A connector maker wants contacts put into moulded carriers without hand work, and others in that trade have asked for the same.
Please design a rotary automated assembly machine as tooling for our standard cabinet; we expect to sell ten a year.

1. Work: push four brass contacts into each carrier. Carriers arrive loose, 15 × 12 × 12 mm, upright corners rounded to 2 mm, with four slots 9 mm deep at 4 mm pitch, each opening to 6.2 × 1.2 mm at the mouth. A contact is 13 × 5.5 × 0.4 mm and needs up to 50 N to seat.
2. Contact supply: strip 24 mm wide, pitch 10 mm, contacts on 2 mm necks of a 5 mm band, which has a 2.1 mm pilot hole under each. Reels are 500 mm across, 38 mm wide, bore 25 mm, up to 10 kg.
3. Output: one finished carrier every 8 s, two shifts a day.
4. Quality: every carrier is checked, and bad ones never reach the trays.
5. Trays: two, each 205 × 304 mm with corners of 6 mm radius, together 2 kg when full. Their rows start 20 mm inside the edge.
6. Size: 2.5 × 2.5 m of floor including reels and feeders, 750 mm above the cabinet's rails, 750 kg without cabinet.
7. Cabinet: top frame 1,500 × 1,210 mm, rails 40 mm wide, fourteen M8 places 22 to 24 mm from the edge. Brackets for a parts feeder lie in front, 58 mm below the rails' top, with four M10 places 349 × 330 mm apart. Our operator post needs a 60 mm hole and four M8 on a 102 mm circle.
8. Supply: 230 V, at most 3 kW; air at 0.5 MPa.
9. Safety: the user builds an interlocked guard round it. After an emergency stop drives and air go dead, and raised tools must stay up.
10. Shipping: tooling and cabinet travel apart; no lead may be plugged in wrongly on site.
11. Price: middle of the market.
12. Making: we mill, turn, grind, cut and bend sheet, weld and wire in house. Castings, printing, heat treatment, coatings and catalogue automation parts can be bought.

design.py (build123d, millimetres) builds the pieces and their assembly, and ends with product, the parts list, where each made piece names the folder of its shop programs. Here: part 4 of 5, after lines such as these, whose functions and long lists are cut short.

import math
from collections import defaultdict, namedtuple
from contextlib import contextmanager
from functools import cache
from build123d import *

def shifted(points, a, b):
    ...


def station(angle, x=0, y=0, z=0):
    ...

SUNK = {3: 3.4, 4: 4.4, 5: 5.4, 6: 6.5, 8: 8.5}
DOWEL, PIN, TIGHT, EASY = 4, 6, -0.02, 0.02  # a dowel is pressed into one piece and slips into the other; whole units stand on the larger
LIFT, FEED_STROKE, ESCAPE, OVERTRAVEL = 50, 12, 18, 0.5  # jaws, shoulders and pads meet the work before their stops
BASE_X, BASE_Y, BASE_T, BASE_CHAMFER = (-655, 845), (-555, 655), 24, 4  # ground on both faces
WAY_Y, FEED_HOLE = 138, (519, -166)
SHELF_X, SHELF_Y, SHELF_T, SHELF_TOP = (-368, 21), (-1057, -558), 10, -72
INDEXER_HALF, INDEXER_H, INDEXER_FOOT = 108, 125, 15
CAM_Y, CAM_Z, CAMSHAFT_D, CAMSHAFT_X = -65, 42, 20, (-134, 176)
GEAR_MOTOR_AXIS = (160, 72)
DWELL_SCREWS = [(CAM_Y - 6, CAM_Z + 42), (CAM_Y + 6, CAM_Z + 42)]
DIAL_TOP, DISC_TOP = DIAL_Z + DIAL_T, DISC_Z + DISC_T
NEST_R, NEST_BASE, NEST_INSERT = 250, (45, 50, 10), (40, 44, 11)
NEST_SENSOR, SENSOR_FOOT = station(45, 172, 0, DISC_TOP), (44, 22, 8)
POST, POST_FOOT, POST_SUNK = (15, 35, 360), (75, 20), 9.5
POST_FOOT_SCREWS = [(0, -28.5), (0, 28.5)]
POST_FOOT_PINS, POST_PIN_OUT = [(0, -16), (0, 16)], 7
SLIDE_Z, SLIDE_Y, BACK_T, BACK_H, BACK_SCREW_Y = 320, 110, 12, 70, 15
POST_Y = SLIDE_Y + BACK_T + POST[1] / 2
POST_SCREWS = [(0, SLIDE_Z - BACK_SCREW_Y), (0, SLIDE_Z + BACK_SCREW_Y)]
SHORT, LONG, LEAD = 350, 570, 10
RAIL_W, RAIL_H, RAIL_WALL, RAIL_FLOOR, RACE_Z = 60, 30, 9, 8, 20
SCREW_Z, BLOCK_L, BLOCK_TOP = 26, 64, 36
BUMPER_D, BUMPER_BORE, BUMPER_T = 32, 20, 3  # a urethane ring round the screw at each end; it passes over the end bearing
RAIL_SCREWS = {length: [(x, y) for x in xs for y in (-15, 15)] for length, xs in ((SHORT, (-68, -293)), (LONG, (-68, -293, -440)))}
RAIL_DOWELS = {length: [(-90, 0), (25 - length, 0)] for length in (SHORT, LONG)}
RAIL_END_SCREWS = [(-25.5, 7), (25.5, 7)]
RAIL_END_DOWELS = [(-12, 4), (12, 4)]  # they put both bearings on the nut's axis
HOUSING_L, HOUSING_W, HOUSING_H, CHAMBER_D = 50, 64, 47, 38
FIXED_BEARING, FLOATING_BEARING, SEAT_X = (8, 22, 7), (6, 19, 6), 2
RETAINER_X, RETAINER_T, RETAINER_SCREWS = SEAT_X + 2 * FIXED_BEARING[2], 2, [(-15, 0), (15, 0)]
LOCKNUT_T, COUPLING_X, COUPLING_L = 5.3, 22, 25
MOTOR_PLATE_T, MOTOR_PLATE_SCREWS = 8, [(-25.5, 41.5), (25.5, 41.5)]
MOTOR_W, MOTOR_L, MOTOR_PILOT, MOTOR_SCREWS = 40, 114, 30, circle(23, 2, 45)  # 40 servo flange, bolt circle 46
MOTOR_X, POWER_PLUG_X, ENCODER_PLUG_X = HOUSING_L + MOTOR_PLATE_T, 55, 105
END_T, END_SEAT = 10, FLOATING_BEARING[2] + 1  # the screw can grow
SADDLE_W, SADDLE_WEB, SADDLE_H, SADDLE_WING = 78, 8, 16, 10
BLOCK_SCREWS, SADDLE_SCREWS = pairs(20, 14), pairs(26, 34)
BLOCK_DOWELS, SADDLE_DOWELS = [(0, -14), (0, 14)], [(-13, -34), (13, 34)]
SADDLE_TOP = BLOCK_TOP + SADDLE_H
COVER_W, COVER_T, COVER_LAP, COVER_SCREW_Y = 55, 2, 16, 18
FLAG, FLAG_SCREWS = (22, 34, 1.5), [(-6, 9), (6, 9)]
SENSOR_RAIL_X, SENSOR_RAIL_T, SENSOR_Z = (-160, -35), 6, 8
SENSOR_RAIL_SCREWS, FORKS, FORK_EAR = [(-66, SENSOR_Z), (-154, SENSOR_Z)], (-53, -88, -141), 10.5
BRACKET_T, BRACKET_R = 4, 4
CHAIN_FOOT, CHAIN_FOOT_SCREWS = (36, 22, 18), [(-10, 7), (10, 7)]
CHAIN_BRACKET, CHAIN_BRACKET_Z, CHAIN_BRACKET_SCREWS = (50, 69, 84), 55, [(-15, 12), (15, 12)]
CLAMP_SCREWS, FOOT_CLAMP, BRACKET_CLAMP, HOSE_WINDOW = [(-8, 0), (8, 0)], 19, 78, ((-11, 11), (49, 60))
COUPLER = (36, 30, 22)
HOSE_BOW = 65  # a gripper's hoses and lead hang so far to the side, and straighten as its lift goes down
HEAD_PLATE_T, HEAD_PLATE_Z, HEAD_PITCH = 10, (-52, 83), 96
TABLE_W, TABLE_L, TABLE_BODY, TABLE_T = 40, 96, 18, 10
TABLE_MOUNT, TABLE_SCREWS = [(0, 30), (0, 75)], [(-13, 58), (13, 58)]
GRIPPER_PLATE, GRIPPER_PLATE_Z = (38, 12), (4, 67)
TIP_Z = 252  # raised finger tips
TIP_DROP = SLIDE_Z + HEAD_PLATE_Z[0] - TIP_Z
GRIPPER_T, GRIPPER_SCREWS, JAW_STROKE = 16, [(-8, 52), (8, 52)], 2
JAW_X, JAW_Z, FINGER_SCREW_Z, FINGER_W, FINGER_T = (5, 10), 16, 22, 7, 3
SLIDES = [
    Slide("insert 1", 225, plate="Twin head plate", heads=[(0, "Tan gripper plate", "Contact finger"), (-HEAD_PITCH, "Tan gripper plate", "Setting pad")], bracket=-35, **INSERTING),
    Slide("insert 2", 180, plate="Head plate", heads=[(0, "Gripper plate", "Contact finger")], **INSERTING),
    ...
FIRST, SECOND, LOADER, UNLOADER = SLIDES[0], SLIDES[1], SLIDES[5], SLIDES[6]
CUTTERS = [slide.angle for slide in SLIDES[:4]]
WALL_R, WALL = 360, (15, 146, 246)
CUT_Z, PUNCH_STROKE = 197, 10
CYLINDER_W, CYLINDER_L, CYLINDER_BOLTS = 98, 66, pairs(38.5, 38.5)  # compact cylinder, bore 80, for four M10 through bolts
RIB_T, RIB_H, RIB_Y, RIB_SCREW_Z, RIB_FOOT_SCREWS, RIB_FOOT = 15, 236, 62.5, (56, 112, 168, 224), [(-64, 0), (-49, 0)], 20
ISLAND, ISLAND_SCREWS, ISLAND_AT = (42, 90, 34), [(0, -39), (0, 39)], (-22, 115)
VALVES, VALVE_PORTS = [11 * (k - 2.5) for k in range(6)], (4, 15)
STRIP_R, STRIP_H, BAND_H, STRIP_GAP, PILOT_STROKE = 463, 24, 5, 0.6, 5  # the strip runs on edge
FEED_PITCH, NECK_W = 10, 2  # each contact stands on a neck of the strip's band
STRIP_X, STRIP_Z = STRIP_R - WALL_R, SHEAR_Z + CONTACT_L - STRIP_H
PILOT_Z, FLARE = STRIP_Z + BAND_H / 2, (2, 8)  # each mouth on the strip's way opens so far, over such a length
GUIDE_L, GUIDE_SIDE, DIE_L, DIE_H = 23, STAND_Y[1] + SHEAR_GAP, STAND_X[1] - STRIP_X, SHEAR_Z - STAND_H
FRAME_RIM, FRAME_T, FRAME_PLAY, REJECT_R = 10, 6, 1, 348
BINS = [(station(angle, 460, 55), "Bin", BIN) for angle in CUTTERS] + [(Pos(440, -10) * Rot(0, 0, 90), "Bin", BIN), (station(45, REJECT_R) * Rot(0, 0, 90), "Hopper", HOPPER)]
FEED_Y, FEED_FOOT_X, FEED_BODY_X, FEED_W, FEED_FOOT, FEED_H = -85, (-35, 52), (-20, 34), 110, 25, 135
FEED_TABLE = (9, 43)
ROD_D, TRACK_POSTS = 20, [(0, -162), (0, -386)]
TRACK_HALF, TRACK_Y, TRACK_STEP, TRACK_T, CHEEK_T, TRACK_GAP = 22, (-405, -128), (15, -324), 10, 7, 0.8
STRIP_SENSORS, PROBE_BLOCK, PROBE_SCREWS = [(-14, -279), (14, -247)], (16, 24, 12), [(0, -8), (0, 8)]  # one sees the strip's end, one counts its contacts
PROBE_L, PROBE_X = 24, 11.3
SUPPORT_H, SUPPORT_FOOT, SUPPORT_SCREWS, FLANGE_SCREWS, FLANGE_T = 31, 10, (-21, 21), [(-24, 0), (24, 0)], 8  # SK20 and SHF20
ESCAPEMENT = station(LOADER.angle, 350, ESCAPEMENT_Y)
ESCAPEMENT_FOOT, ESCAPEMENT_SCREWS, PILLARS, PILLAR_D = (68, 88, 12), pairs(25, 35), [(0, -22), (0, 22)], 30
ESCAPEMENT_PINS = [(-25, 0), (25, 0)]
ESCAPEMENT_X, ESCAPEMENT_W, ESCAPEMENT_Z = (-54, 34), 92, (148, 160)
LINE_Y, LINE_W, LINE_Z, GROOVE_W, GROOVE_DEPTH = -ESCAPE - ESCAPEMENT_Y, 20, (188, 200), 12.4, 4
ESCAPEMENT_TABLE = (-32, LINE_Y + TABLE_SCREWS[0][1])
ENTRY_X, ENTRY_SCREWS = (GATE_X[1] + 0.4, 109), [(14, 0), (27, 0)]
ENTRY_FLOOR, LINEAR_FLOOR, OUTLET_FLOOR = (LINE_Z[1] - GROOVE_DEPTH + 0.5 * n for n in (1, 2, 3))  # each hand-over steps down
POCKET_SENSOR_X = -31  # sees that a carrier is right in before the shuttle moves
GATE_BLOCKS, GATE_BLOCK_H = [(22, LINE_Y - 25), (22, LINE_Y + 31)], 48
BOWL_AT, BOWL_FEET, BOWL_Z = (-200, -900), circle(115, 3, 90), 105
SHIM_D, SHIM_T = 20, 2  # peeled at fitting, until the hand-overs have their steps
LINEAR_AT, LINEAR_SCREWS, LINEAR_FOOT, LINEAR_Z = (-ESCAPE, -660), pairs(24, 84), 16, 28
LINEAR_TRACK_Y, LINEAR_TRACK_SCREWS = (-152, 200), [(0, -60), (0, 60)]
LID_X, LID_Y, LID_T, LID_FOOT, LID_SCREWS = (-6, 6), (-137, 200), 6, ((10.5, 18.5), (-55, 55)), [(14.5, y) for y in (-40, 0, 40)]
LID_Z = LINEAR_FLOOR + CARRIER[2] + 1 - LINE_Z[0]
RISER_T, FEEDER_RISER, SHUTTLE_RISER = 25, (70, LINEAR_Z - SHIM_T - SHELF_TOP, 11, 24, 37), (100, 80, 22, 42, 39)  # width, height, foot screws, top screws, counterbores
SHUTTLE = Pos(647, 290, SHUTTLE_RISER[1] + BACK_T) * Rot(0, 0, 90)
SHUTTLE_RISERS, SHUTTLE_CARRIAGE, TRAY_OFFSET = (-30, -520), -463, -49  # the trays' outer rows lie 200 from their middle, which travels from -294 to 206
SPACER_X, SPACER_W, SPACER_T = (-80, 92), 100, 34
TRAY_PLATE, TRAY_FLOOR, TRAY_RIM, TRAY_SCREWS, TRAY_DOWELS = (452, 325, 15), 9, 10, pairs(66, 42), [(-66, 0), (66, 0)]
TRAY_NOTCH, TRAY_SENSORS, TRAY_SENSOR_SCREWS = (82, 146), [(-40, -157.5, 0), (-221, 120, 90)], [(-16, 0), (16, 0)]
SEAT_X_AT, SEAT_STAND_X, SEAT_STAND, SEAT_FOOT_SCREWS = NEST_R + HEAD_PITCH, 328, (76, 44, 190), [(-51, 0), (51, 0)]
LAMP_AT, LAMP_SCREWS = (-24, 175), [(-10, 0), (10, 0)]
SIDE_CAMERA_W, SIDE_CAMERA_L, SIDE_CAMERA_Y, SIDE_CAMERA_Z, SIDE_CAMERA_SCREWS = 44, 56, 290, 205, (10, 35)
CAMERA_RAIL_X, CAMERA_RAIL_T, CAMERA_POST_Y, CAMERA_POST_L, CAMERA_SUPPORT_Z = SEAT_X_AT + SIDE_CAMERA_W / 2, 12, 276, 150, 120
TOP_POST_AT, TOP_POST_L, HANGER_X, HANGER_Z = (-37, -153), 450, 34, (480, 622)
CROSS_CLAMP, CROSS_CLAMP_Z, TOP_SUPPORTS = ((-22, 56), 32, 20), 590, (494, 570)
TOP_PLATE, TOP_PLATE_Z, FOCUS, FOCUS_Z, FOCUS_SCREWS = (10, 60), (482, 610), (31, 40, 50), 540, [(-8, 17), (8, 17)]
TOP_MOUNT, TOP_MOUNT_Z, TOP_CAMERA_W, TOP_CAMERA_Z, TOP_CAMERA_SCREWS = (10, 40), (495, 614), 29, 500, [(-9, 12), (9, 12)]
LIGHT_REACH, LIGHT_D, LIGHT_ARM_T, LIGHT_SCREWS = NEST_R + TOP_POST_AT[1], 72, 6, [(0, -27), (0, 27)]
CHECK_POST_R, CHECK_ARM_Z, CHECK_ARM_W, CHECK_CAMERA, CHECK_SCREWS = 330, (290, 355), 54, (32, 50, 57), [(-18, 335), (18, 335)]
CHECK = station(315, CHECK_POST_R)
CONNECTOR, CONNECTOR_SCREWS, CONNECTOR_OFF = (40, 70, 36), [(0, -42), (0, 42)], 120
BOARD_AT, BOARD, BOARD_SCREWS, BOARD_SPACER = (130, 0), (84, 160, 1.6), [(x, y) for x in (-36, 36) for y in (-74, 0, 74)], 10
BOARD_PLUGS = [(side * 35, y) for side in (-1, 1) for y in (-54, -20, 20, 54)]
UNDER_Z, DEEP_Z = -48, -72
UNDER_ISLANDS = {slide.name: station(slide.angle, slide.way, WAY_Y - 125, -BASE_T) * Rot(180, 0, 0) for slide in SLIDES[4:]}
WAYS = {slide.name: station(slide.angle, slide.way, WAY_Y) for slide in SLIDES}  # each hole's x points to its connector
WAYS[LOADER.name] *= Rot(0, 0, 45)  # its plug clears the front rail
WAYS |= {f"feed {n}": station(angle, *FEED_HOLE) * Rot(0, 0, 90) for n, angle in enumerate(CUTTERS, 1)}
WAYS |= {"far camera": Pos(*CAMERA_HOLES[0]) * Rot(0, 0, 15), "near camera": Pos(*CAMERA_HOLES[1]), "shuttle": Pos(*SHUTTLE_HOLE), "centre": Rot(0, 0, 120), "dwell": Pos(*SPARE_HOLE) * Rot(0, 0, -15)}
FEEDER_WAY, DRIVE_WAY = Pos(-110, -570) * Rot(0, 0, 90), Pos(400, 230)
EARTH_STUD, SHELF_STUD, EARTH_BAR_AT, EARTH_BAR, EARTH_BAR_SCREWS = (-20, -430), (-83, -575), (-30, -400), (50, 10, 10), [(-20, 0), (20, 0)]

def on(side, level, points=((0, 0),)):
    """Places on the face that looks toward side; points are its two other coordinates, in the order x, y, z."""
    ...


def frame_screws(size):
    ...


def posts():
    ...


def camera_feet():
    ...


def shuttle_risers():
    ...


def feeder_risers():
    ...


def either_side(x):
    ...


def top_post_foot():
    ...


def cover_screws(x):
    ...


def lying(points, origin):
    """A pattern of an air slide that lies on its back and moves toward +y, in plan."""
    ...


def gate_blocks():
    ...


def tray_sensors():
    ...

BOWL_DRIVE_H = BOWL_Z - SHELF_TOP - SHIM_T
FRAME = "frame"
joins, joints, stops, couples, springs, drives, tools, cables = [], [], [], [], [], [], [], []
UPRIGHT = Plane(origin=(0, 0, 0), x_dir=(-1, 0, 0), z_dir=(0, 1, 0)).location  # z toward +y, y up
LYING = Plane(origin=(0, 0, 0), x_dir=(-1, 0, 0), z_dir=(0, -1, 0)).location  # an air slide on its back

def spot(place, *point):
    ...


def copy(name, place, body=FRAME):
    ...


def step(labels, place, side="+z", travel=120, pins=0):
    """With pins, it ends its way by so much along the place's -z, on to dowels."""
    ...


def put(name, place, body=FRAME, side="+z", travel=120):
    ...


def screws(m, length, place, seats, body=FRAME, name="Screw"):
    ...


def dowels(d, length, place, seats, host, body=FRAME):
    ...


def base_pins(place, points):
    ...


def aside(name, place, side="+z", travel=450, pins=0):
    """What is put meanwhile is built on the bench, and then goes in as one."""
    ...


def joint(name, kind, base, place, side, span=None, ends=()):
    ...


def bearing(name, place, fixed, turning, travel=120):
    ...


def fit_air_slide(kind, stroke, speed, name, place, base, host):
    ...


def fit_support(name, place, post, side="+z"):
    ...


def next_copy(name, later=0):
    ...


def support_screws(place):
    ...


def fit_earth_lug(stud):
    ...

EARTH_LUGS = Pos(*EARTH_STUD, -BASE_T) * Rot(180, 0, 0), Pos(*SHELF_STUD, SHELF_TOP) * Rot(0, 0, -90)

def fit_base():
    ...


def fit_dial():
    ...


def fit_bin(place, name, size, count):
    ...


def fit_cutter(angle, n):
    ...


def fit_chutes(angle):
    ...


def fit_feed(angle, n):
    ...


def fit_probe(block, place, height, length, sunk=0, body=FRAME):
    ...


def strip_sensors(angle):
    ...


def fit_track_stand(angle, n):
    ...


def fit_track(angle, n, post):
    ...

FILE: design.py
def fit_stage_end(name, piece, place, side, face):
    """A housing or end plate has its bumper glued to its face, and then goes over the screw."""
    with aside(f"{name} {piece.lower()}", place, side, 120):
        host = put(piece, place, side=side)
        bumper = put("Bumper", place * on(face, 0, [(0, SCREW_Z)])[0], travel=20)
    joins.append([bumper, host, "glue"])
    return bumper


def fit_stage(name, plate, s, length, x):
    """The ball screw stage and its servo, on its plate; x is where its carriage stands."""
    size, screw = ("Short" if length == SHORT else "Long"), name + " screw"
    axis, block = s * Pos(0, 0, SCREW_Z), s * Pos(x, 0)

    def along(at):
        return axis * on("+x", at)[0]

    dowels(DOWEL, 12, s, on("+z", -7, RAIL_DOWELS[length]), put(plate, s))
    with aside(name + " rail", s, travel=120):  # the end bearing is pressed on while the screw's bare motor end stands on the anvil
        rail, nut, spindle = step([copy(size + " rail", s), copy(size + " nut block", block, name), copy(size + " ball screw", axis, screw)], s)
        outer, inner = bearing("End bearing", axis * on("-x", -length)[0], FRAME, screw)
    screws(4, 12, s, on("-z", SUNK[4] - BACK_T, RAIL_SCREWS[length]))
    for side, at in (("+x", -7), ("-x", 7 - length)):
        dowels(DOWEL, 12, s, on(side, at, RAIL_END_DOWELS), rail)
    near = fit_stage_end(name, "Coupling housing" if length == SHORT else "Dark coupling housing", s, "+x", "-x")
    for at in (SEAT_X, SEAT_X + FIXED_BEARING[2]):
        bearing("Thrust bearing", along(at), FRAME, screw)
    put("Bearing retainer", along(RETAINER_X))
    screws(3, 8, axis, on("+x", RETAINER_X + RETAINER_T, RETAINER_SCREWS))
    put("Locknut", along(RETAINER_X), screw)
    coupling = put("Coupling", axis * Pos(COUPLING_X, 0), screw, "+x")
    put("Motor plate" if length == SHORT else "Dark motor plate", s * Pos(HOUSING_L, 0), side="+x")
    screws(5, 65, s, on("+x", MOTOR_X, RAIL_END_SCREWS))
    screws(4, 16, s, on("+x", MOTOR_X, MOTOR_PLATE_SCREWS))
    m = axis * Pos(MOTOR_X, 0)
    case, stator, encoder, rotor = step([copy("Servo case", m), copy("Servo stator", m), copy("Servo encoder", m), copy("Servo rotor", m, screw)], m, "+x")
    screws(4, 12, m, on("+x", 5, MOTOR_SCREWS))
    far = fit_stage_end(name, "End plate", s * Pos(-length, 0), "-x", "+x")
    screws(5, 12, s, on("-x", SUNK[5] - length - END_T, RAIL_END_SCREWS))
    joins.extend([[coupling, spindle, "clamp"], [coupling, rotor, "clamp"], [inner, spindle, "press"]])  # the coupling's own two screws are left out
    dowels(DOWEL, 12, block, on("+z", BLOCK_TOP - 7, BLOCK_DOWELS), nut, name)
    saddle = put("Saddle", block * Pos(0, 0, BLOCK_TOP), name)
    screws(4, 10, block, on("+z", BLOCK_TOP + SADDLE_WEB - SUNK[4], BLOCK_SCREWS), name)
    dowels(DOWEL, 12, block, on("+z", SADDLE_TOP - 7, SADDLE_DOWELS), saddle, name)
    put(size + " cover", s * Pos(0, 0, HOUSING_H))
    screws(3, 8, s, on("+z", HOUSING_H + COVER_T, cover_screws(COVER_LAP / 2) + cover_screws(-length - END_T / 2)), name="Button screw")
    seat = RAIL_W / 2 + SENSOR_RAIL_T
    put("Sensor rail", s * Pos(0, RAIL_W / 2), side="+y")
    screws(3, 8, s, on("+y", seat - SUNK[3], SENSOR_RAIL_SCREWS))
    step([copy("Fork sensor", s * Pos(at, seat, SENSOR_Z)) for at in FORKS], s, "+y")
    screws(3, 8, s, on("+y", seat + 2.5, [(at + FORK_EAR, SENSOR_Z) for at in FORKS]))
    flag = block * Pos(0, SADDLE_W / 2, BLOCK_TOP) * UPRIGHT
    put("Shuttle flag" if name == "shuttle" else "Flag", flag, name)
    screws(3, 6, flag, on("+z", FLAG[2], FLAG_SCREWS), name)
    free = BLOCK_L / 2 + BUMPER_T
    joint(name, "slide", FRAME, axis * Pos(x, 0), "+x", (free - length - x, -free - x), [(nut, far), (nut, near)])
    joint(screw, "hinge", FRAME, axis, "+x")
    couples.append({"follows": screw, "drive": name, "ratio": -360 / LEAD, "between": [spindle, nut], "unit": True})
    drives.append({"joint": name, "by": [case, rotor], "rated": 181, "peak": 540, "speed": 500})


def stage_of(slide):
    return station(slide.angle, slide.root, SLIDE_Y, SLIDE_Z) * Rot(90, 0, 0)


def head_of(slide):
    return station(slide.angle, slide.carriage, SLIDE_Y - SADDLE_TOP, SLIDE_Z)


def coupler_of(slide):
    return head_of(slide) * Pos(slide.bracket, BRACKET_CLAMP, CHAIN_BRACKET_Z + CHAIN_BRACKET[1] + BRACKET_R)


def fit_head(slide, host, number, offset, plate, tool):
    name = slide.name + ("", " b")[number]
    lift, table = name + " lift", head_of(slide) * Pos(offset, -HEAD_PLATE_T, HEAD_PLATE_Z[0])
    fit_air_slide("Lift", LIFT, 200, lift, table, slide.name, host)
    if tool == "Setting pad":
        joints[-1]["after"] = {slide.name: HEAD_PITCH}
    face = table * Pos(0, -TABLE_BODY - TABLE_T)
    put(plate, face, lift, "-y")
    screws(4, 16, face, on("-y", SUNK[4] - GRIPPER_PLATE[1], TABLE_SCREWS), lift)
    g = face * Pos(0, -GRIPPER_PLATE[1] - GRIPPER_T / 2, -TIP_DROP)
    if tool.endswith("pad"):
        put(tool, g, lift, "-y")
        screws(3, 12, g, on("-y", GRIPPER_T / 2 - 6, GRIPPER_SCREWS), lift)
        return
    jaws, sides = (name + " jaw", name + " far jaw"), (g, g * Rot(0, 0, 180))
    with aside(name + " gripper", g, "-y", 60):
        body, *racks = step([copy("Blue gripper" if slide.name == "reject" else "Gripper", g, lift)] + [copy("Gripper jaw", side, jaw) for side, jaw in zip(sides, jaws)], g)
        for side, jaw, rack in zip(sides, jaws, racks):
            tip = put(tool, side, jaw, "+x", 30)
            screws(3, 8, side, on("+x", JAW_X[1] + FINGER_T, [(0, FINGER_SCREW_Z)]), jaw)
            joint(jaw, "slide", lift, side * Pos(0, 0, 33), "-x", (0, JAW_STROKE), [(rack, body)] * 2)
    screws(3, 20, g, on("-y", SUNK[3] - GRIPPER_T / 2, GRIPPER_SCREWS), lift)
    couples.append({"follows": jaws[1], "drive": jaws[0], "ratio": 1, "between": racks[::-1], "unit": True})
    drives.append({"joint": jaws[0], "by": [body, racks[0]], "rated": 11, "peak": 15, "speed": 40})
    tools.append({"on": tip, "at": spot(g), "payload_kg": 0.05})


def fit_slide(slide):
    s, h = stage_of(slide), head_of(slide)
    with aside(slide.name + " slide", s, "+y", 200, POST_PIN_OUT + 1):
        fit_stage(slide.name, slide.back, s, slide.length, slide.carriage - slide.root)
        foot = s * Pos(slide.foot - slide.root, -CHAIN_FOOT_SCREWS[0][1], -BACK_T) * Rot(0, 180, 0)
        put("Chain foot", foot)
        screws(4, 12, foot, on("+z", BRACKET_T, CHAIN_FOOT_SCREWS))
        plate = put(slide.plate, h, slide.name, "-y")
        screws(4, 12, h, on("-y", SUNK[4] - HEAD_PLATE_T, SADDLE_SCREWS), slide.name)
        bracket = h * Pos(slide.bracket, 0, CHAIN_BRACKET_Z) * UPRIGHT
        put("Chain bracket", bracket, slide.name)
        screws(4, 12, bracket, on("+z", BRACKET_T, CHAIN_BRACKET_SCREWS), slide.name)
        put("Hose coupler", coupler_of(slide), slide.name, "+y", 40)
        screws(4, 12, coupler_of(slide), on("+z", BRACKET_T, CLAMP_SCREWS), slide.name)
        for number, head in enumerate(slide.heads):
            fit_head(slide, plate, number, *head)
    for r in slide.posts:
        screws(6, 35, station(slide.angle, r, POST_Y), on("+y", POST[1] / 2 - POST_SUNK, POST_SCREWS))


def fit_shuttle():
    for place in shuttle_risers():
        put("Shuttle riser", place)
        screws(6, 50, place, on("+z", SHUTTLE_RISER[1] - SHUTTLE_RISER[4], either_side(SHUTTLE_RISER[2])))
    with aside("shuttle stage", SHUTTLE, travel=120):
        fit_stage("shuttle", "Shuttle bed", SHUTTLE, LONG, SHUTTLE_CARRIAGE)
    screws(6, 25, SHUTTLE, on("+z", 0, [(x, side * SHUTTLE_RISER[3]) for x in SHUTTLE_RISERS for side in (-1, 1)]))
    under = SHUTTLE * Pos(SHUTTLE_CARRIAGE + TRAY_OFFSET, 0, SADDLE_TOP)
    spacer = put("Tray spacer", under, "shuttle")
    screws(4, 16, under, on("+z", 9, shifted(SADDLE_SCREWS, -TRAY_OFFSET, 0)), "shuttle")
    tray = under * Pos(0, 0, SPACER_T)
    dowels(DOWEL, 12, tray, on("+z", -7, TRAY_DOWELS), spacer, "shuttle")
    carrier = put("Tray carrier", tray, "shuttle")
    screws(5, 12, tray, on("+z", TRAY_FLOOR - SUNK[5], TRAY_SCREWS), "shuttle")
    for place in tray_sensors():
        put("Tray sensor", tray * place, "shuttle")
        screws(3, 6, tray * place, on("+z", 2, TRAY_SENSOR_SCREWS), "shuttle")
    tools.append({"on": carrier, "at": spot(tray, 0, 0, TRAY_FLOOR), "payload_kg": 2})


POCKET_SENSOR = ESCAPEMENT * Pos(POCKET_SENSOR_X, LINE_Y, LINE_Z[1]) * Rot(0, 0, 180)


def fit_escapement():
    e, (low, top) = ESCAPEMENT, ESCAPEMENT_Z
    base_pins(e, ESCAPEMENT_PINS)
    with aside("escapement stand", e, travel=250):
        put("Escapement foot", e)
        step([copy("Escapement pillar", e * Pos(*point, ESCAPEMENT_FOOT[2])) for point in PILLARS], e)
        screws(8, 20, e, on("-z", SUNK[8], PILLARS))
    screws(5, 16, e, on("+z", ESCAPEMENT_FOOT[2] - SUNK[5], ESCAPEMENT_SCREWS))
    plate = put("Escapement plate", e * Pos(0, 0, low))
    screws(8, 20, e, on("+z", top - SUNK[8], PILLARS))
    fit_air_slide("Escapement", ESCAPE, 120, "escapement", e * Pos(*ESCAPEMENT_TABLE, top) * LYING, FRAME, plate)
    put("Escapement shuttle", e * Pos(0, LINE_Y, LINE_Z[0]), "escapement")
    screws(4, 16, e, on("+z", LINE_Z[1] - SUNK[4], lying(TABLE_SCREWS, ESCAPEMENT_TABLE)), "escapement")
    fit_probe("Probe block", POCKET_SENSOR, PROBE_BLOCK[2], 16, body="escapement")
    put("Entry rail", e * Pos(0, LINE_Y, top))
    screws(4, 40, e, on("+z", ENTRY_FLOOR - SUNK[4], shifted(ENTRY_SCREWS, 0, LINE_Y)))
    for place in gate_blocks():
        fit_probe("Gate block", e * place, GATE_BLOCK_H, 40, 14)


def fit_feeders():
    # Both come tuned, and tooled to stand the carriers upright; their 0.3 of vibration is no joint
    b, line, skirt = Pos(*BOWL_AT, SHELF_TOP + SHIM_T), Pos(*LINEAR_AT, LINEAR_Z), 36
    with aside("bowl feeder", b, "-y", 500):
        put("Bowl shelf", Pos(0, 0, SHELF_TOP))
        fit_earth_lug(EARTH_LUGS[1])
        step([copy("Shim", b * seat) for seat in on("+z", -SHIM_T, BOWL_FEET)], b)
        unit = [copy("Bowl foot", b * Pos(*point)) for point in BOWL_FEET] + [copy("Bowl base", b), copy("Bowl skirt", b * Pos(0, 0, skirt))]
        unit += [copy("Bowl spring pack", b * station(120 * k, 105, 0, 50)) for k in range(3)]
        unit += [copy("Bowl magnet", b * Pos(0, 0, 50)), copy("Bowl armature", b * Pos(0, 0, BOWL_DRIVE_H)), copy("Bowl", b * Pos(0, 0, BOWL_DRIVE_H))]
        step(unit, b, travel=350)
        screws(6, 20, b, on("-z", -SHELF_T - SHIM_T, BOWL_FEET), name="Countersunk screw")
    for place in feeder_risers():
        put("Feeder riser", place)
        screws(6, 70, place, on("+z", FEEDER_RISER[1] - FEEDER_RISER[4], either_side(FEEDER_RISER[2])))
    step([copy("Shim", line * seat) for seat in on("+z", -SHIM_T, LINEAR_SCREWS)], line)
    unit = [copy("Linear feeder base", line), copy("Linear feeder top", line), copy("Linear feeder magnet", line * Pos(0, 0, 48))]
    unit += [copy("Linear feeder spring pack", line * Pos(0, y, 48)) for y in (-55, 55)] + [copy("Linear feeder cheek", line * Pos(x, 0)) for x in (-28, 25)]
    step(unit, line, travel=250)
    screws(6, 30, line, on("+z", LINEAR_FOOT, LINEAR_SCREWS))
    track = Pos(*LINEAR_AT, LINE_Z[0])
    put("Linear track", track)
    screws(4, 12, Pos(*LINEAR_AT), on("+z", LINEAR_FLOOR - SUNK[4], LINEAR_TRACK_SCREWS))
    put("Track cover", track)
    screws(4, 35, track, on("+z", LID_Z + LID_T, LID_SCREWS))


def fit_side_cameras():
    rods = []
    for place in camera_feet():
        fit_support("Flange support", place, next_copy("Camera post"))
        screws(6, 20, place, on("+z", FLANGE_T, FLANGE_SCREWS))
        rods.append(put("Camera post", place, travel=200))
    with aside("camera rail", Pos(), travel=200):
        put("Camera rail", Pos(CAMERA_RAIL_X, 0))
        for side, post in zip((-1, 1), rods):
            support = Pos(CAMERA_RAIL_X - SUPPORT_H, side * CAMERA_POST_Y, CAMERA_SUPPORT_Z)
            fit_support("Shaft support", support, post, "-x")
            support_screws(support)
            camera = Pos(SEAT_X_AT, side * SIDE_CAMERA_Y, SIDE_CAMERA_Z) * Rot(0, 0, 90 - 90 * side)
            step([copy("Side camera", camera), copy("Side lens", camera * Rot(90, 0, 0)), copy("Lens hood", camera * Rot(90, 0, 0))], camera)
            screws(4, 12, Pos(), on("+x", CAMERA_RAIL_X + CAMERA_RAIL_T - SUNK[4], [(side * (SIDE_CAMERA_Y + y), SIDE_CAMERA_Z) for y in SIDE_CAMERA_SCREWS]))


def fit_check_camera():
    camera = CHECK * Pos(NEST_R - CHECK_POST_R, 0)
    with aside("nest check", CHECK, travel=150):
        put("Check arm", CHECK)
        step([copy("Check camera", camera), copy("Check light", camera * Pos(0, 0, 222))], camera, "-x")
        screws(4, 35, camera, on("-x", SUNK[4] + 1 - CHECK_CAMERA[0] / 2, CHECK_SCREWS))
    screws(6, 35, CHECK, on("+x", POST[1] / 2 - POST_SUNK, POST_SCREWS))


HANGER = Pos(TOP_POST_AT[0] + HANGER_X, TOP_POST_AT[1]) * Rot(0, 0, -90)


def fit_top_camera():
    foot, clamp = top_post_foot(), Pos(*TOP_POST_AT, CROSS_CLAMP_Z)
    put("Top post", foot, travel=300)
    with aside("top camera", foot, travel=250):
        hanger = put("Camera hanger", HANGER * Pos(0, 0, HANGER_Z[0]))
        arm = HANGER * Pos(0, 0, HANGER_Z[0] - LIGHT_ARM_T)
        put("Light arm", arm, side="-z")
        screws(6, 16, arm, on("-z", 0))
        put("Ring light", arm * Pos(LIGHT_REACH, 0), side="-z")
        screws(4, 12, arm * Pos(LIGHT_REACH, 0), on("+z", LIGHT_ARM_T, LIGHT_SCREWS))
        plate = HANGER * Pos(SUPPORT_H, 0)
        focus = plate * Pos(TOP_PLATE[0], 0)
        mount = focus * Pos(FOCUS[0], 0)
        with aside("focus slide", HANGER, travel=200):
            put("Focus plate", plate)
            put("Focus stage", focus * Pos(0, 0, FOCUS_Z), side="+x")
            screws(4, 12, plate, on("-x", SUNK[4], shifted(FOCUS_SCREWS, 0, FOCUS_Z)))
            for z in TOP_SUPPORTS:
                fit_support("Green shaft support", HANGER * Pos(0, 0, z), hanger, "-x")
                support_screws(HANGER * Pos(0, 0, z))
        with aside("top camera mount", HANGER, travel=150):
            put("Camera mount", mount)
            camera = mount * Pos(TOP_MOUNT[0] + TOP_CAMERA_W / 2, 0, TOP_CAMERA_Z)
            step([copy("Top camera", camera), copy("Top lens", camera)], camera, "+x")
            screws(3, 10, mount, on("-x", SUNK[3], shifted(TOP_CAMERA_SCREWS, 0, TOP_CAMERA_Z)))
        screws(4, 12, mount, on("+x", TOP_MOUNT[0] - SUNK[4], shifted(FOCUS_SCREWS, 0, FOCUS_Z)))
        put("Cross clamp", clamp)
        screws(6, 12, clamp, on("+x", HANGER_X + ROD_D / 2 + 12, [(0, CROSS_CLAMP[2] / 2)]), name="Set screw")
    screws(6, 12, clamp, on("-x", -ROD_D / 2 - 12, [(0, CROSS_CLAMP[2] / 2)]), name="Set screw")


def fit_machine():
    fit_base()
    fit_dial()
    fit_support("Flange support", top_post_foot(), "Top post-1")
    screws(6, 16, top_post_foot(), on("+z", FLANGE_T, FLANGE_SCREWS))
    for place, name, size in BINS:
        put(name + " frame", place, travel=250)
        screws(4, 12, place, on("+z", FRAME_T, frame_screws(size)))
    for n, angle in enumerate(CUTTERS, 1):
        fit_cutter(angle, n)
    for n, place in enumerate(posts()):
        base_pins(place, POST_FOOT_PINS)
        post = put("Post", place, travel=400)
        screws(6, 30, place, on("+z", POST_FOOT[1], POST_FOOT_SCREWS))
        if n < 2 * len(SLIDES):
            dowels(PIN, 20, place, on("-y", 20 - POST_PIN_OUT - POST[1] / 2, [(0, SLIDE_Z)]), post)
    fit_side_cameras()
    for count, row in enumerate(BINS, 1):
        fit_bin(*row, count)
    reel_posts = [fit_track_stand(angle, n) for n, angle in enumerate(CUTTERS, 1)]
    for n, angle in enumerate(CUTTERS, 1):
        fit_chutes(angle)
        fit_feed(angle, n)
    fit_shuttle()
    for n, (angle, post) in enumerate(zip(CUTTERS, reel_posts), 1):
        fit_track(angle, n, post)
    fit_escapement()
    fit_feeders()
    fit_check_camera()
    for slide in sorted(SLIDES, key=lambda slide: (slide.angle - LOADER.angle) % 360):
        fit_slide(slide)
    fit_top_camera()


fit_machine()


# ---------------------------------------------------------------- Cables and hoses

POWER, SIGNAL, AIR, FIBRE, EARTH = "black rubber", "#8a8a8a plastic", "#9cc4e4 plastic", "#242424 plastic", "green and yellow plastic"


def via(place, *points, body=FRAME):
    return [(body, Vector(spot(place, *point))) for point in points]


def lay(d, finish, corners):
    """A cable along straight runs, with a bend of 3.2 diameters at each corner."""
    runs = [b - a for (_, a), (_, b) in zip(corners, corners[1:])]
    through = [(*corners[0], runs[0])]
    for (body, corner), before, after in zip(corners[1:], runs, runs[1:]):
        back = 3.2 * d * math.tan(math.radians(before.get_angle(after)) / 2)
        for point, way in ((corner - before.normalized() * back, before), (corner + after.normalized() * back, after)):
            if (point - through[-1][1]).length > 0.5:
                through.append((body, point, way))
    through.append((*corners[-1], runs[-1]))
    cables.append({"d": d, "finish": finish, "through": [[body, [round(v, 1) for v in point], [round(v, 3) for v in way.normalized()]] for body, point, way in through]})


def down(way, x, y, z):
    """From the height z down through a hole of the base plate, and into its connector."""
    return via(WAYS[way], (x, y, z), (x, y, UNDER_Z), (CONNECTOR_OFF - CONNECTOR[0] / 2, y, UNDER_Z))


def to_board(way, x, y, z, number):
    plug = shifted(BOARD_PLUGS, *BOARD_AT)[number]
    return via(WAYS[way], (x, y, z), (x, y, DEEP_Z)) + via(Pos(*plug), (0, 0, DEEP_Z), (0, 0, -BASE_T - BOARD_SPACER - BOARD[2]))


def link_forks(s):
    y = RAIL_W / 2 + SENSOR_RAIL_T + 21
    for a, b in zip(FORKS, FORKS[1:]):
        lay(3.5, SIGNAL, via(s, (a - 6.5, y, SENSOR_Z - 1), (b + 6.5, y, SENSOR_Z - 1)))
    return via(s, (FORKS[0] + 6.5, y, SENSOR_Z - 1), (FORKS[0] + 20, y, SENSOR_Z - 1))


def wire_slide(slide, number):
    """Motor, encoder and sensor cables run back under the plate, and down between the posts."""
    s, f = stage_of(slide), station(slide.angle)
    low, plug_z, motor_y = SLIDE_Z - (62 if slide.length == LONG else 42), SLIDE_Z + MOTOR_W / 2 + 4.5, SLIDE_Y - SCREW_Z
    for d, finish, x, half, lane, hole in ((6, POWER, POWER_PLUG_X, 6.5, 115, (9, -8)), (4, SIGNAL, ENCODER_PLUG_X, 10, 107, (0, -13))):
        x += slide.root + MOTOR_X
        lay(d, finish, via(f, (x, motor_y + half, plug_z), (x, 117, plug_z), (x, lane, low), (slide.way + 70, lane, low)) + down(slide.name, *hole, low))
    end, top = slide.root + MOTOR_X + 20, SLIDE_Z + BACK_H / 2 + 3
    lay(3.5, SIGNAL, link_forks(s) + via(f, (slide.root - 10, 117, top), (end, 117, top), (end, 100, low), (slide.way + 40, 100, low)) + to_board(slide.name, -9, -10, low, number))


def island_of(slide):
    return UNDER_ISLANDS.get(slide.name) or station(slide.angle, WALL_R + ISLAND_AT[0], RIB_Y + RIB_T / 2, ISLAND_AT[1]) * UPRIGHT

def wire_head(slide):
    """An umbilical loops from the foot to the carriage's coupler; single hoses go on from there."""
    f, c, island, carriage = station(slide.angle), coupler_of(slide), island_of(slide), slide.name
    y, low = SLIDE_Y + BACK_T + BRACKET_T + BRACKET_R + CHAIN_FOOT[2] + 4, POST[2] + 8
    if slide.name in UNDER_ISLANDS:
        start = via(island, (0, -ISLAND[1] / 2 + 12, 20), (0, -ISLAND[1] / 2 - 15, 20)) + via(WAYS[slide.name], (0, 11, UNDER_Z), (0, 11, 170))
    else:
        start = via(island, (4, VALVES[-1], ISLAND[2])) + via(f, (WALL_R + ISLAND_AT[0] - 4, y, ISLAND_AT[1] + VALVES[-1]))
    far = (slide.root - BLOCK_L / 2 + slide.carriage + 2 * slide.bracket) / 2 + 80
    lay(8, AIR, start + via(f, (slide.foot, y, 280), (slide.foot, y, low), (far, y, low)) + via(c, (far - slide.carriage - slide.bracket, -5, -11), (COUPLER[0] / 2, -5, -11), body=carriage))
    h, z = head_of(slide), CHAIN_BRACKET_Z + sum(HOSE_WINDOW[1]) / 2
    for number, (offset, plate, tool) in enumerate(slide.heads):
        lift, top, face = slide.name + ("", " b")[number] + " lift", HEAD_PLATE_Z[0] + TABLE_L, SADDLE_TOP - SLIDE_Y
        ends = [(AIR, x, -HEAD_PLATE_T - 9, top + 9, carriage) for x in (-14, 14)] + [(SIGNAL, 19, -HEAD_PLATE_T - 3, top, carriage)]
        if not tool.endswith("pad"):
            ends += [(AIR, x, face - 2, TIP_Z - SLIDE_Z + 77, lift) for x in (-6, 6)] + [(SIGNAL, 0, face - 5, TIP_Z - SLIDE_Z + 69, lift)]
        for finish, x, y, end, body in ends:
            lane = slide.bracket + 0.42 * x
            out = via(h, (lane, BRACKET_CLAMP + 7 - COUPLER[1], z + 4 * number - 2), (lane, min(y, -HEAD_PLATE_T - 6), z + 4 * number - 2), body=carriage)
            if body == lift:
                out += via(h, ((lane + offset + x) / 2 + math.copysign(HOSE_BOW, offset), y, (z + end + 24) / 2), body=carriage)
            lay(2, finish, out + via(h, (offset + x, y, end + 24), (offset + x, y, end), body=body))


def wire_cutter(slide, n):
    f, island, feed = station(slide.angle), island_of(slide), f"feed {n}"
    inner, bottom = WALL_R + ISLAND_AT[0] - ISLAND[0] / 2, ISLAND_AT[1] - ISLAND[1] / 2
    for d, finish, x, y in ((6, AIR, -10, 0), (4, SIGNAL, 12, 3)):  # supply and valve coils
        lay(d, finish, via(f, (slide.way + x, 75, bottom), (slide.way + x, 75, 46)) + down(slide.name, x, y, 46))
    z = ISLAND_AT[1] + VALVES[0]
    for x, y, out in ((-14, 85, 15), (-52, 93, 22)):  # both ports of the punch's valve
        lay(4, AIR, via(f, (inner, y, z), (inner - out, y, z), (inner - out, 40, z), (WALL_R + x, 0, z), (WALL_R + x, 0, CUT_Z - CYLINDER_W / 2 - 12)))
    lay(3.5, SIGNAL, via(f, (WALL_R - 45, CYLINDER_W / 2, CUT_Z), (WALL_R - 45, 75, CUT_Z), (WALL_R - 36, 75, CUT_Z - 22), (WALL_R - 36, 75, bottom + ISLAND[1])))

    def under(valve, port, x, y, z):
        """From a valve under the plate to the feed's hole."""
        lane = (WALL_R + ISLAND_AT[0] - port, WAY_Y + 4 * valve - 12)
        start = via(island, (port, VALVES[valve], ISLAND[2])) + via(f, (*lane, ISLAND_AT[1] + VALVES[valve]), (*lane, UNDER_Z + 10))
        return start + via(f, (FEED_HOLE[0] + x, FEED_HOLE[1] + y, UNDER_Z + 10), (FEED_HOLE[0] + x, FEED_HOLE[1] + y, z))

    fittings, z = FEED_Y + FEED_TABLE[1] - TABLE_L - 9, FEED_H + 9
    for port, x, y, level in zip(VALVE_PORTS, (-14, 14), (8, 14), (50, 70)):
        r = STRIP_R + FEED_TABLE[0] + x
        lay(4, AIR, under(2, port, -8, y, level) + via(f, (r + 24, fittings + 3, level + 20), (r, fittings + 3, level + 40), (r, fittings + 3, z - 4)))
    lay(3.5, SIGNAL, via(f, (STRIP_R + FEED_TABLE[0] + TABLE_W / 2, fittings + 15, z), (FEED_HOLE[0] - 12, fittings + 15, z), (FEED_HOLE[0] - 12, FEED_HOLE[1] + 5, 80)) + down(feed, 5, 12, 40))
    for port, x, end in zip(VALVE_PORTS, (4, 10), (55, 85)):
        r = STRIP_R + DIE_L + end
        lay(4, AIR, under(3, port, x, 8, 100) + via(f, (r, -60, PILOT_Z), (r, -FEED_PITCH - 9.5, PILOT_Z)))
    r, y, z = STRIP_R + DIE_L + 91, -FEED_PITCH - 4.5, PILOT_Z + 5  # the pilot's switches
    lay(3.5, SIGNAL, via(f, (r, y, z), (r + 16, y, z), (r + 16, -60, z)) + down(feed, 1, -13, 100))
    for place, (x, _), hole in zip(strip_sensors(slide.angle), STRIP_SENSORS, ((-12, -4), (-12, 3))):
        tail, z = PROBE_X + 4, PROBE_BLOCK[2] - 5
        start = via(place, (tail, 0, z), (tail + 10, 0, z), (tail + 10, 0, 32 - STRIP_Z - CHEEK_T))
        lay(2.2, FIBRE, start + via(f, (STRIP_R + x + math.copysign(tail + 10, x), -215, 32)) + down(feed, *hole, 32))


def wire_shuttle():
    lane = SHUTTLE_RISER[0] / 2 + 6
    for d, finish, x, half, hole in ((6, POWER, POWER_PLUG_X, 9, (-6, -8)), (4, SIGNAL, ENCODER_PLUG_X, 30, (-6, 8))):
        plug = SHUTTLE * Pos(MOTOR_X + x, MOTOR_W / 2 + half, SCREW_Z)
        lay(d, finish, via(plug, (0, 0, 0), (0, 24, 0), (0, 24, -55)) + down("shuttle", *hole, 25))
    lay(3.5, SIGNAL, link_forks(SHUTTLE) + via(SHUTTLE, (40, lane + 5, SENSOR_Z - 1)) + to_board("shuttle", 8, -8, 40, 7))
    tray = SHUTTLE * Pos(SHUTTLE_CARRIAGE + TRAY_OFFSET, 0, SADDLE_TOP + SPACER_T)
    for k, place in enumerate(tray_sensors()):
        y, floor = 66 + 4 * k, 1.5 - BACK_T - SHUTTLE_RISER[1]
        start = via(tray * place, (0, 0, 0), (0, 0, -16), body="shuttle") + via(tray, (-95, 90 * k - 70, -7), (-95, y, -7), (-100, y, -60), body="shuttle")
        loop = via(SHUTTLE, (-632, y, 26), (-632, y, floor), (100, y, floor))  # rolls under the trays
        lay(2.2, SIGNAL, start + loop + down("shuttle", 8, 5 * k, 14))


def wire_dial():
    x, z = GEAR_MOTOR_AXIS[0] + 25, 126
    for d, y, turn, hole, pole in ((8, 60, 105, (-3, 0), 8), (4, 48, 135, (10, 2), -8)):  # motor and brake
        through = via(WAYS["unload"], (*hole, z), (*hole, DEEP_Z))
        lay(d, POWER, via(Pos(), (x, y, z), (x + turn, y, z)) + through + via(DRIVE_WAY, (0, pole, DEEP_Z), (60, pole, UNDER_Z), (CONNECTOR_OFF - CONNECTOR[0] / 2, pole, UNDER_Z)))
    lay(4, SIGNAL, via(Pos(-INDEXER_HALF - 8, CAM_Y, DWELL_SCREWS[0][1]), (0, 0, 6), (0, 0, 24)) + down("dwell", 0, 0, DWELL_SCREWS[0][1] + 24))
    z = SENSOR_FOOT[2] + 8
    lay(4, SIGNAL, via(NEST_SENSOR, (10, 0, z), (-20, 0, z), (-60, 0, 4)) + down("centre", 0, -10, DISC_TOP + 16))


def wire_cameras():
    for way, side in (("near camera", -1), ("far camera", 1)):
        y = side * (SIDE_CAMERA_Y + SIDE_CAMERA_L + 6)
        for x in (-10, 10):
            lay(4, SIGNAL, via(Pos(SEAT_X_AT + x, y, SIDE_CAMERA_Z), (0, 0, 0), (0, side * 20, 0), (0, side * 20, -110)) + down(way, x, side * 9, 25))
    lamp = Pos(SEAT_STAND_X + LAMP_AT[0], -SEAT_STAND[1] / 2 - 4)
    for x in (-1.2, 1.2):
        lay(2.2, SIGNAL, via(lamp, (x, 0, LAMP_AT[1] - 8), (x, 0, 30), (x - 8, -20, 5), (x - 8, -230, 5)) + down("near camera", x - 8, 8 - x, 14))
    r, top = NEST_R - CHECK_POST_R, CHECK_ARM_Z[0] + CHECK_CAMERA[2]
    lay(4, SIGNAL, via(CHECK, (r, 0, top), (r, 0, top + 22), (28, 0, top + 22), (28, 0, 40)) + down("near camera", 4, 6, 40))
    post = Pos(TOP_POST_AT[0] + 16, TOP_POST_AT[1] + 32)
    camera = HANGER * Pos(SUPPORT_H + TOP_PLATE[0] + FOCUS[0] + TOP_MOUNT[0] + TOP_CAMERA_W / 2, 0, TOP_CAMERA_Z + 48)
    for x, y in ((-3, -7), (3, 7)):
        start = via(camera, (0, y, 0), (0, y, 90))
        lay(4, SIGNAL, start + via(post, (x, 0, TOP_CAMERA_Z + 138), (x, 0, DISC_TOP + 20)) + down("centre", y, 8, DISC_TOP + 20))
    light = HANGER * Pos(LIGHT_REACH, 0, HANGER_Z[0] - LIGHT_ARM_T - 4)
    for z in (-1.2, 1.2):
        start = via(light, (-33, 0, z), (-75, 0, z), (-105, -14, z))
        lay(2.2, SIGNAL, start + via(post, (9 - z, 0, HANGER_Z[0] - 10 + z), (9 - z, 0, DISC_TOP + 14)) + down("centre", 10, z - 3, DISC_TOP + 14))


def wire_feeders():
    e, island, top = ESCAPEMENT, UNDER_ISLANDS["load"], ESCAPEMENT_Z[1] + 9
    fittings = ESCAPEMENT_TABLE[1] - TABLE_L - 9
    for port, x in zip(VALVE_PORTS, (-14, 14)):
        start = via(e, (ESCAPEMENT_TABLE[0] + x, fittings, top), (ESCAPEMENT_TABLE[0] + x, fittings - 18, top), (ESCAPEMENT_TABLE[0] + x, fittings - 18, 60), (0, fittings - 18, 30))
        lay(4, AIR, start + via(WAYS[FIRST.name], (x / 3 + 8, 12 - x / 5, 20), (x / 3 + 8, 12 - x / 5, -74)) + via(island, (port, VALVES[-1], 49), (port, VALVES[-1], ISLAND[2])))
    x = ESCAPEMENT_TABLE[0] - TABLE_W / 2 + 4  # the slide's switches
    lay(3.5, SIGNAL, via(e, (x, fittings + 9, top + 6), (x, fittings - 22, top + 6), (x, fittings - 22, 70), (0, fittings - 22, 36)) + down(FIRST.name, 0, 5, 30))
    z = PROBE_BLOCK[2] - 5
    lay(2.2, FIBRE, via(POCKET_SENSOR, (PROBE_X + 4, 0, z), (29, 0, z), (29, 0, -8), body="escapement") + via(POCKET_SENSOR, (29, -ESCAPE / 2, -60), (29, -ESCAPE / 2, -160)) + down("load", -10, 4, 30))
    for place, way in zip(gate_blocks(), (FIRST.name, "load")):
        lay(2.2, FIBRE, via(e * place, (PROBE_X + 4, 0, GATE_BLOCK_H - 5), (32, 0, GATE_BLOCK_H - 5), (32, 0, -110)) + down(way, 13, 9, 14))
    for name, island in UNDER_ISLANDS.items():  # supply and valve coils
        for d, finish, y, x in ((6, AIR, -10, -8), (4, SIGNAL, 10, 8)):
            lay(d, finish, via(island, (ISLAND[0] / 2, y, 20), (CONNECTOR_OFF + x, y, 20)) + via(WAYS[name], (CONNECTOR_OFF + x, -CONNECTOR[1] / 2, -BASE_T - 20)))
    inlet = CONNECTOR_OFF - CONNECTOR[0] / 2
    bowl = via(Pos(*BOWL_AT, UNDER_Z), (0, 152, 0), (0, 260, 0))
    linear = via(Pos(*LINEAR_AT, LINEAR_Z + 23), (-30, 0, 0), (-75, 0, 0), (-75, 0, UNDER_Z - LINEAR_Z - 23))
    for start, lane, pole in ((bowl, 0, 10), (linear, 9, -17)):  # between the risers, down beside the shelf and under the cabinet's rail
        x, y, (_, corner) = SHELF_X[1] + 30 + lane, BASE_Y[0] + 52 + lane, start[-1]
        beside = via(Pos(), (x, corner.Y, UNDER_Z), (x, SHELF_Y[1] - 15, DEEP_Z), (x, y, DEEP_Z))
        lay(6, POWER, start + beside + via(FEEDER_WAY, (y - FEEDER_WAY.position.Y, pole, UNDER_Z), (inlet, pole, UNDER_Z)))
    bar, (on_base, on_shelf) = Pos(*EARTH_BAR_AT, -BASE_T - EARTH_BAR[2]), EARTH_LUGS
    lay(3, EARTH, via(on_base, (-12, 0, 3), (-24, 0, 3), (-24, 0, 30)) + via(bar, (10, 0, -20), (10, 0, 0)))
    lay(3, EARTH, via(on_shelf, (-12, 0, 3), (-24, 0, 3)) + via(bar, (2, 0, DEEP_Z - bar.position.Z), (2, 0, 0)))
    lay(8, SIGNAL, via(Pos(*BOARD_AT), (0, 0, -BASE_T - BOARD_SPACER - BOARD[2]), (0, 0, DEEP_Z)) + via(WAYS["centre"], (40, -22, DEEP_Z), (70, -22, UNDER_Z), (inlet, -22, UNDER_Z)))


# The cabinet is left out, and with it the operator post that it feeds through the 60 hole; its leads plug into the coded connectors under the base plate.
# The ties that hold cables to the posts and umbilicals to their feet are left out
# Supply rails, all from the cabinet's 230 V isolator, 16 A breaker and type B residual current device, each with a fuse of its own.
# Every mains cable carries an earth core. Base plate and shelf each have an earth wire from a stud of their own to the earth bar, where the cabinet's is screwed on.
#   200 V three-phase, 0.9 A (2.7 A peak), from each of eight 100 W servo drives -> motor cable 4 x 0.75 mm2 -> servo
#   5 V 0.2 A from the same drives -> encoder cable -> 17-bit encoder
#   230 V three-phase, 1.2 A (2.4 A peak), from a 400 W inverter, and the brake's rectifier -> a connector of their own -> cables 4 x 0.75 and 2 x 0.5 mm2 -> gear motor and brake
#   230 V 0.8 A and 0.2 A from two feeder controllers -> leads 3 x 0.75 mm2 -> bowl and linear feeder
#   24 V 1 A from the 10 A supply -> trunk cable -> junction board (fused) -> eight harnesses -> 24 outer limit, home and zone sensors, on PLC inputs
#   24 V 1 A, switched by the safety relay -> valve cables -> 42 valve coils, on PLC outputs
#   24 V 0.4 A -> umbilicals and switch cables -> switches of punches, feeds, pilots, escapement and grippers, and the lifts' position transmitters, on PLC inputs
#   24 V 1.5 A -> cameras, lamps, dwell, nest and tray sensors; the fibres' amplifiers sit behind their connectors
#   air at 0.5 MPa from the soft-start valve -> 6 mm hoses -> seven valve islands -> umbilicals and hoses -> cylinders and grippers
# Stop: the two-channel stop button on the cabinet's operator post is wired straight to the safety relay there, which takes the torque off the servo drives
# and the inverter, lets the brake close, stops the feeders and vents the air. The cutters vent with it; only the lifts have check valves, each with a bleed button.
# Reject: a lift that stops short of a seated contact's height or runs past it, a pilot that doesn't get home, or a carrier that the top camera fails marks that nest.
# The maker supplies the tooling open: it may run only behind the user's interlocked guard, wired to the same relay.
for number, slide in zip((3, 4, 5, 0, 1, 2, 6), SLIDES):
    wire_slide(slide, number)
    wire_head(slide)
for n, slide in enumerate(SLIDES[:4], 1):
    wire_cutter(slide, n)
wire_shuttle()
wire_dial()
wire_cameras()
wire_feeders()

# ---------------------------------------------------------------- Parts list

AL, AL_SHEET, BRONZE, STAINLESS = "aluminium 6061-T6", "aluminium 5052-H32", "phosphor bronze", "stainless steel 304"
S235, C45, CRMO, O1, DC01 = "mild steel S235", "steel C45", "alloy steel 42CrMo4", "tool steel O1", "steel DC01"
WHITE, PALE, GREY, DARK, BLACK = "#e9e9e9 paint", "#cfcfcf paint", "#8e8e8e paint", "#4a4a4a paint", "#242424 paint"
TAN, YELLOW, VIOLET, LILAC, CYAN, PINK = "#e5b083 paint", "#f2f21e zinc", "#8282f0 paint", "#9c98cc paint", "#a8eaea paint", "#dcb4b4 paint"
RED, WINE, GREEN, BROWN, ROSE, BLUE = "#d40000 paint", "#6e1414 paint", "#2ca02c paint", "#a5603f paint", "#dcaadc paint", "#1464c8 paint"

MADE = {  # material, colour (dyed anodising on aluminium, paint on steel), and the piece whose shape it shares
    "Base plate": (S235, "#e9e9e9 nickel"), "Bowl shelf": (S235, "#b4b4b4 paint"), "Dial": (AL, "#808080 paint"), "Fixed disc": (AL, WHITE),
    "Nest base": (AL, BROWN), "Nest insert": (AL, GREEN), "Anvil": (C45, "blackened steel"), "Switch cam": (AL, "aluminium"), "Sensor foot": (AL, "#f0ee96 paint"),
    "Post": (AL, PALE), "Back plate": (AL, TAN), "Loader back plate": (AL, GREY), "Unloader beam": (AL, WHITE), "Shuttle bed": (AL, WHITE),
    "Coupling housing": (AL, "#b0b0b0 paint"), "Bearing retainer": (DC01, "zinc steel"), "Motor plate": (AL, "#b0b0b0 paint"), "End plate": (AL, GREY), "Saddle": (AL, PALE),
    "Dark coupling housing": (AL, "#5a5a5a paint", "Coupling housing"), "Dark motor plate": (AL, "#5a5a5a paint", "Motor plate"),
    "Short cover": (AL_SHEET, "#6e6e6e paint"), "Long cover": (AL_SHEET, "#323232 paint"), "Flag": (STAINLESS, "stainless steel"), "Sensor rail": (AL, DARK),
    "Chain foot": (AL_SHEET, VIOLET), "Chain bracket": (AL_SHEET, VIOLET),
    "Head plate": (AL, PINK), "Twin head plate": (AL, "#a0d2d2 paint"), "Loader head plate": (AL, GREY), "Unloader head plate": (AL, GREY),
    "Gripper plate": (AL, "#d2d220 paint"), "Tan gripper plate": (AL, "#d8bea0 paint", "Gripper plate"), "White gripper plate": (AL, WHITE, "Gripper plate"),
    "Lilac gripper plate": (AL, LILAC, "Gripper plate"), "Cyan gripper plate": (AL, "#a0d2d2 paint", "Gripper plate"),
    "Contact finger": (O1, "blackened steel"), "Carrier finger": (O1, "blackened steel"), "Seating pad": (AL, ROSE), "Setting pad": (AL, VIOLET),
    "Cutter wall": (AL, "#a6a6a6 paint"), "Cutter rib": (AL, "#a6a6a6 paint"), "Die stand": (AL, "#a6a6a6 paint"), "Ram": (C45, "zinc steel"),
    "Punch": (O1, "#32328c oiled steel"), "Scrap knife": (O1, "steel"), "Punch guide": (BRONZE, "bronze"), "Punch keeper": (BRONZE, "bronze"), "Die": (O1, "#8c4a96 oiled steel"), "Chute": (STAINLESS, "stainless steel"),
    "Bin wall": (DC01, RED), "Bin floor": (DC01, RED), "Bin frame": (S235, PALE), "Hopper wall": (DC01, RED), "Hopper floor": (DC01, RED), "Hopper frame": (S235, PALE),
    "Feed stand": (AL, "#343434 paint"), "Feed plate": (AL, CYAN), "Pawl holder": (C45, "#a5603f phosphated steel"), "Pawl": (O1, "blackened steel"), "Pawl spring": ("spring steel", "steel"),
    "Foot bar": (S235, "#bcbcbc paint"), "Track post": (C45, "zinc steel"), "Track bed": (CRMO, YELLOW), "Inner cheek": (CRMO, YELLOW), "Outer cheek": (CRMO, YELLOW), "Probe block": (AL, "#6e6482 paint"),
    "Reel bracket": (AL, "#78c8c8 paint"), "Reel arm": (AL, PALE), "Bearing spacer": (AL, "aluminium"), "Reel spindle": (C45, "#f0f0c8 zinc"), "Drag washer": (S235, "zinc steel"),
    "Reel hub": (AL, WHITE), "Reel collar": (AL, WHITE), "Reel table": (AL_SHEET, TAN),
    "Escapement foot": (AL, "#c4eeee paint"), "Escapement pillar": (AL, PALE), "Escapement plate": (AL, "#86a6a0 paint"), "Escapement shuttle": (STAINLESS, "stainless steel"),
    "Entry rail": (STAINLESS, "stainless steel"), "Gate block": (AL, ROSE), "Linear track": (STAINLESS, "stainless steel"), "Feeder riser": (AL, PALE),
    "Shuttle riser": (AL, PALE), "Tray spacer": (AL, PALE), "Tray carrier": (AL, WHITE),
    "Seat stand": (AL, "#14507d paint"), "Camera post": (C45, "zinc steel"), "Camera rail": (AL, PALE), "Top post": (C45, "zinc steel"), "Camera hanger": (C45, "zinc steel"), "Cross clamp": (AL, "#707070 paint"),
    "Focus plate": (AL, ROSE), "Camera mount": (AL, GREY), "Light arm": (AL, WHITE), "Check arm": (AL, PALE), "Junction board": ("FR4", "green plastic"),
    "Knife gib": (BRONZE, "bronze"), "Catch block": (AL, "#8c4a96 paint"), "Scrap guard": (STAINLESS, "stainless steel"), "Track cover": (AL, PALE), "Shuttle flag": (STAINLESS, "stainless steel"),
}

INDEXER = "barrel cam indexer gearbox, 8 stops, fixed hollow column, size 80"
GEAR_MOTOR = "worm gear brake motor 230 V 200 W 15:1, flange mounted, with overload clutch"
STAGE = {length: f"U-rail ball screw stage 60 x {length}, screw 12 x {LEAD}" for length in (SHORT, LONG)}
SERVO = "AC servo motor 200 V 100 W 0.32 Nm 3000 rpm, flange 40, 17-bit encoder"
AIR_SLIDE = {stroke: f"guided air cylinder with slide table, twin bore 12, stroke {10 * math.ceil(stroke / 10)}, adjuster at {stroke}, with throttles and reed switches" for stroke in (LIFT, FEED_STROKE, ESCAPE)}
AIR_SLIDE[LIFT] += ", position transmitter, and pilot check with bleed button"
GRIPPER = "air cylinder gripper, parallel, bore 10, stroke 4, with rack set and reed switches"
CUTTER, PILOT = f"compact air cylinder, bore 80, stroke {PUNCH_STROKE}, with M16 to M6 rod insert and reed switches", f"free-mount air cylinder, bore 10, stroke {PILOT_STROKE}, with reed switches"
BOWL_FEEDER, LINEAR_FEEDER = "vibratory bowl feeder 230 V 150 W with cascade bowl 340", "linear vibratory feeder 230 V 25 W"
SIDE_CAMERA, TOP_CAMERA = "GigE camera 24 V 3 W with telecentric C-mount lens", "GigE camera 24 V 3 W with 16 mm C-mount lens"
CHECK_SENSOR, REEL = "vision sensor 24 V 4 W with red ring light", "reel of contact strip, 500 x 32"
THRUST, SOCKET = "angular contact ball bearing 708", "keyed bulkhead socket with coding pin, power inlet 250 V 10 A, with signal and air inserts"

BOUGHT = {  # what is ordered, colour, material, grams
    "Indexer housing": (INDEXER, "#5f7878 paint", "cast iron", 17000), "Indexer turret": (INDEXER, "#b4b478 paint", "steel", 6000), "Indexer camshaft": (INDEXER, "steel", "steel", 2300),
    "Turret bearing outer ring": (INDEXER, "steel", "steel", 950), "Turret bearing inner ring": (INDEXER, "steel", "steel", 500),
    "Cam bearing cup": (INDEXER, "steel", "steel", 80), "Cam bearing cone": (INDEXER, "steel", "steel", 45), "Oil seal": (INDEXER, "black rubber", "rubber NBR", 5),
    "Gear motor": (GEAR_MOTOR, "#5f7878 paint", "aluminium", 7500), "Gear motor shaft": (GEAR_MOTOR, "steel", "steel", 600),
    "Proximity switch": ("inductive proximity switch 24 V PNP, 18 x 20, range 5", "#14145a plastic", "PBT", 25),
    "Nest sensor": ("diffuse photo sensor 24 V PNP, 18 x 20, range 100", "#14145a plastic", "PBT", 20),
    "Short rail": (STAGE[SHORT], BLACK, "steel", 2150), "Short nut block": (STAGE[SHORT], DARK, "steel", 450), "Short ball screw": (STAGE[SHORT], "steel", "steel", 320),
    "Long rail": (STAGE[LONG], BLACK, "steel", 3500), "Long nut block": (STAGE[LONG], DARK, "steel", 450), "Long ball screw": (STAGE[LONG], "steel", "steel", 510),
    "Thrust bearing outer ring": (THRUST, "steel", "steel", 9), "Thrust bearing inner ring": (THRUST, "steel", "steel", 4),
    "End bearing outer ring": ("BEARING 626",), "End bearing inner ring": ("BEARING 626",), "Reel bearing outer ring": ("BEARING 6804",), "Reel bearing inner ring": ("BEARING 6804",),
    "Locknut": ("self-locking bearing nut M8 x 0.75, 16 x 5.3", "steel", "steel", 4),
    "Bumper": ("urethane bumper washer 32 x 20 x 3, 90 Shore A", "black rubber", "rubber", 2),
    "Probe nut": ("ISO4035 M4",), "Coupling": ("clamp disc coupling 20 x 25, bores 8, 1 Nm", "aluminium", "aluminium", 18),
    "Servo case": (SERVO, "#2d2d2d paint", "aluminium", 190), "Servo stator": (SERVO, "copper", "steel", 170), "Servo rotor": (SERVO, "steel", "steel", 110), "Servo encoder": (SERVO, "green paint", "FR4", 5),
    "Fork sensor": ("slotted photo sensor 24 V NPN", "#1e1e28 plastic", "PBT", 4),
    "Lift cylinder": (AIR_SLIDE[LIFT], "#787878 paint", "aluminium", 170), "Lift table": (AIR_SLIDE[LIFT], GREY, "aluminium", 170),
    "Feed cylinder": (AIR_SLIDE[FEED_STROKE], PALE, "aluminium", 180), "Feed table": (AIR_SLIDE[FEED_STROKE], WHITE, "aluminium", 140),
    "Escapement cylinder": (AIR_SLIDE[ESCAPE], "#787878 paint", "aluminium", 180), "Escapement table": (AIR_SLIDE[ESCAPE], "#b0b0b0 paint", "aluminium", 145),
    "Gripper": (GRIPPER, "#787878 paint", "aluminium", 47), "Blue gripper": (GRIPPER, BLUE, "aluminium", 47), "Gripper jaw": (GRIPPER, "steel", "steel", 4),
    "Cutter cylinder": (CUTTER, WHITE, "aluminium", 1200), "Cutter piston": (CUTTER, "steel", "aluminium", 450),
    "Pilot cylinder": (PILOT, "#6e6e6e paint", "aluminium", 65), "Pilot rod": (PILOT, "steel", "steel", 10),
    "Valve island": ("valve island, six 5/2 solenoid valves 24 V 0.4 W", BLACK, "aluminium", 260),
    "Pawl pivot": ("shoulder screw 4 x 6, M3", "steel", "steel", 2), "Ram screw": ("shoulder screw ISO 7379 8 x 10, M6", "blackened steel", "steel", 11),
    "Pilot": ("pilot pin 2 x 8, taper nose, HSS 60 HRC, M4 socket", "steel", "steel", 2), "Spring plunger": ("spring plunger M4 x 15, flat nose, 2 to 5 N, with locking patch", "steel", "steel", 1),
    "Fibre head": ("fibre optic sensor head M4", "#b43c28 paint", "brass", 2),
    "Shaft support": ("shaft support SK20, split clamp", WHITE, "aluminium", 70), "Green shaft support": ("shaft support SK20, split clamp", "#a0d2a0 paint", "aluminium", 70),
    "Flange support": ("flanged shaft support SHF20, split clamp", PALE, "aluminium", 50),
    "Felt washer": ("felt washer 40 x 27 x 3", "grey felt", "felt", 1), "Reel": (REEL, "#e5b083 plastic", "PS", 1500), "Strip coil": (REEL, "#5a3c1e paint", "brass", 4500),
    "Carrier": ("moulded contact carrier, the workpiece", "#e6d23c plastic", "PBT", 3),
    "Bowl foot": (BOWL_FEEDER, "black rubber", "rubber", 30), "Bowl base": (BOWL_FEEDER, "#9a9a9a paint", "cast iron", 18000), "Bowl skirt": (BOWL_FEEDER, "#9a9a9a paint", "steel", 1400),
    "Bowl spring pack": (BOWL_FEEDER, "blackened steel", "spring steel", 200), "Bowl magnet": (BOWL_FEEDER, "copper", "steel", 3000), "Bowl armature": (BOWL_FEEDER, "steel", "aluminium", 2900),
    "Bowl": (BOWL_FEEDER, "#b4b4b4 paint", "aluminium", 6000),
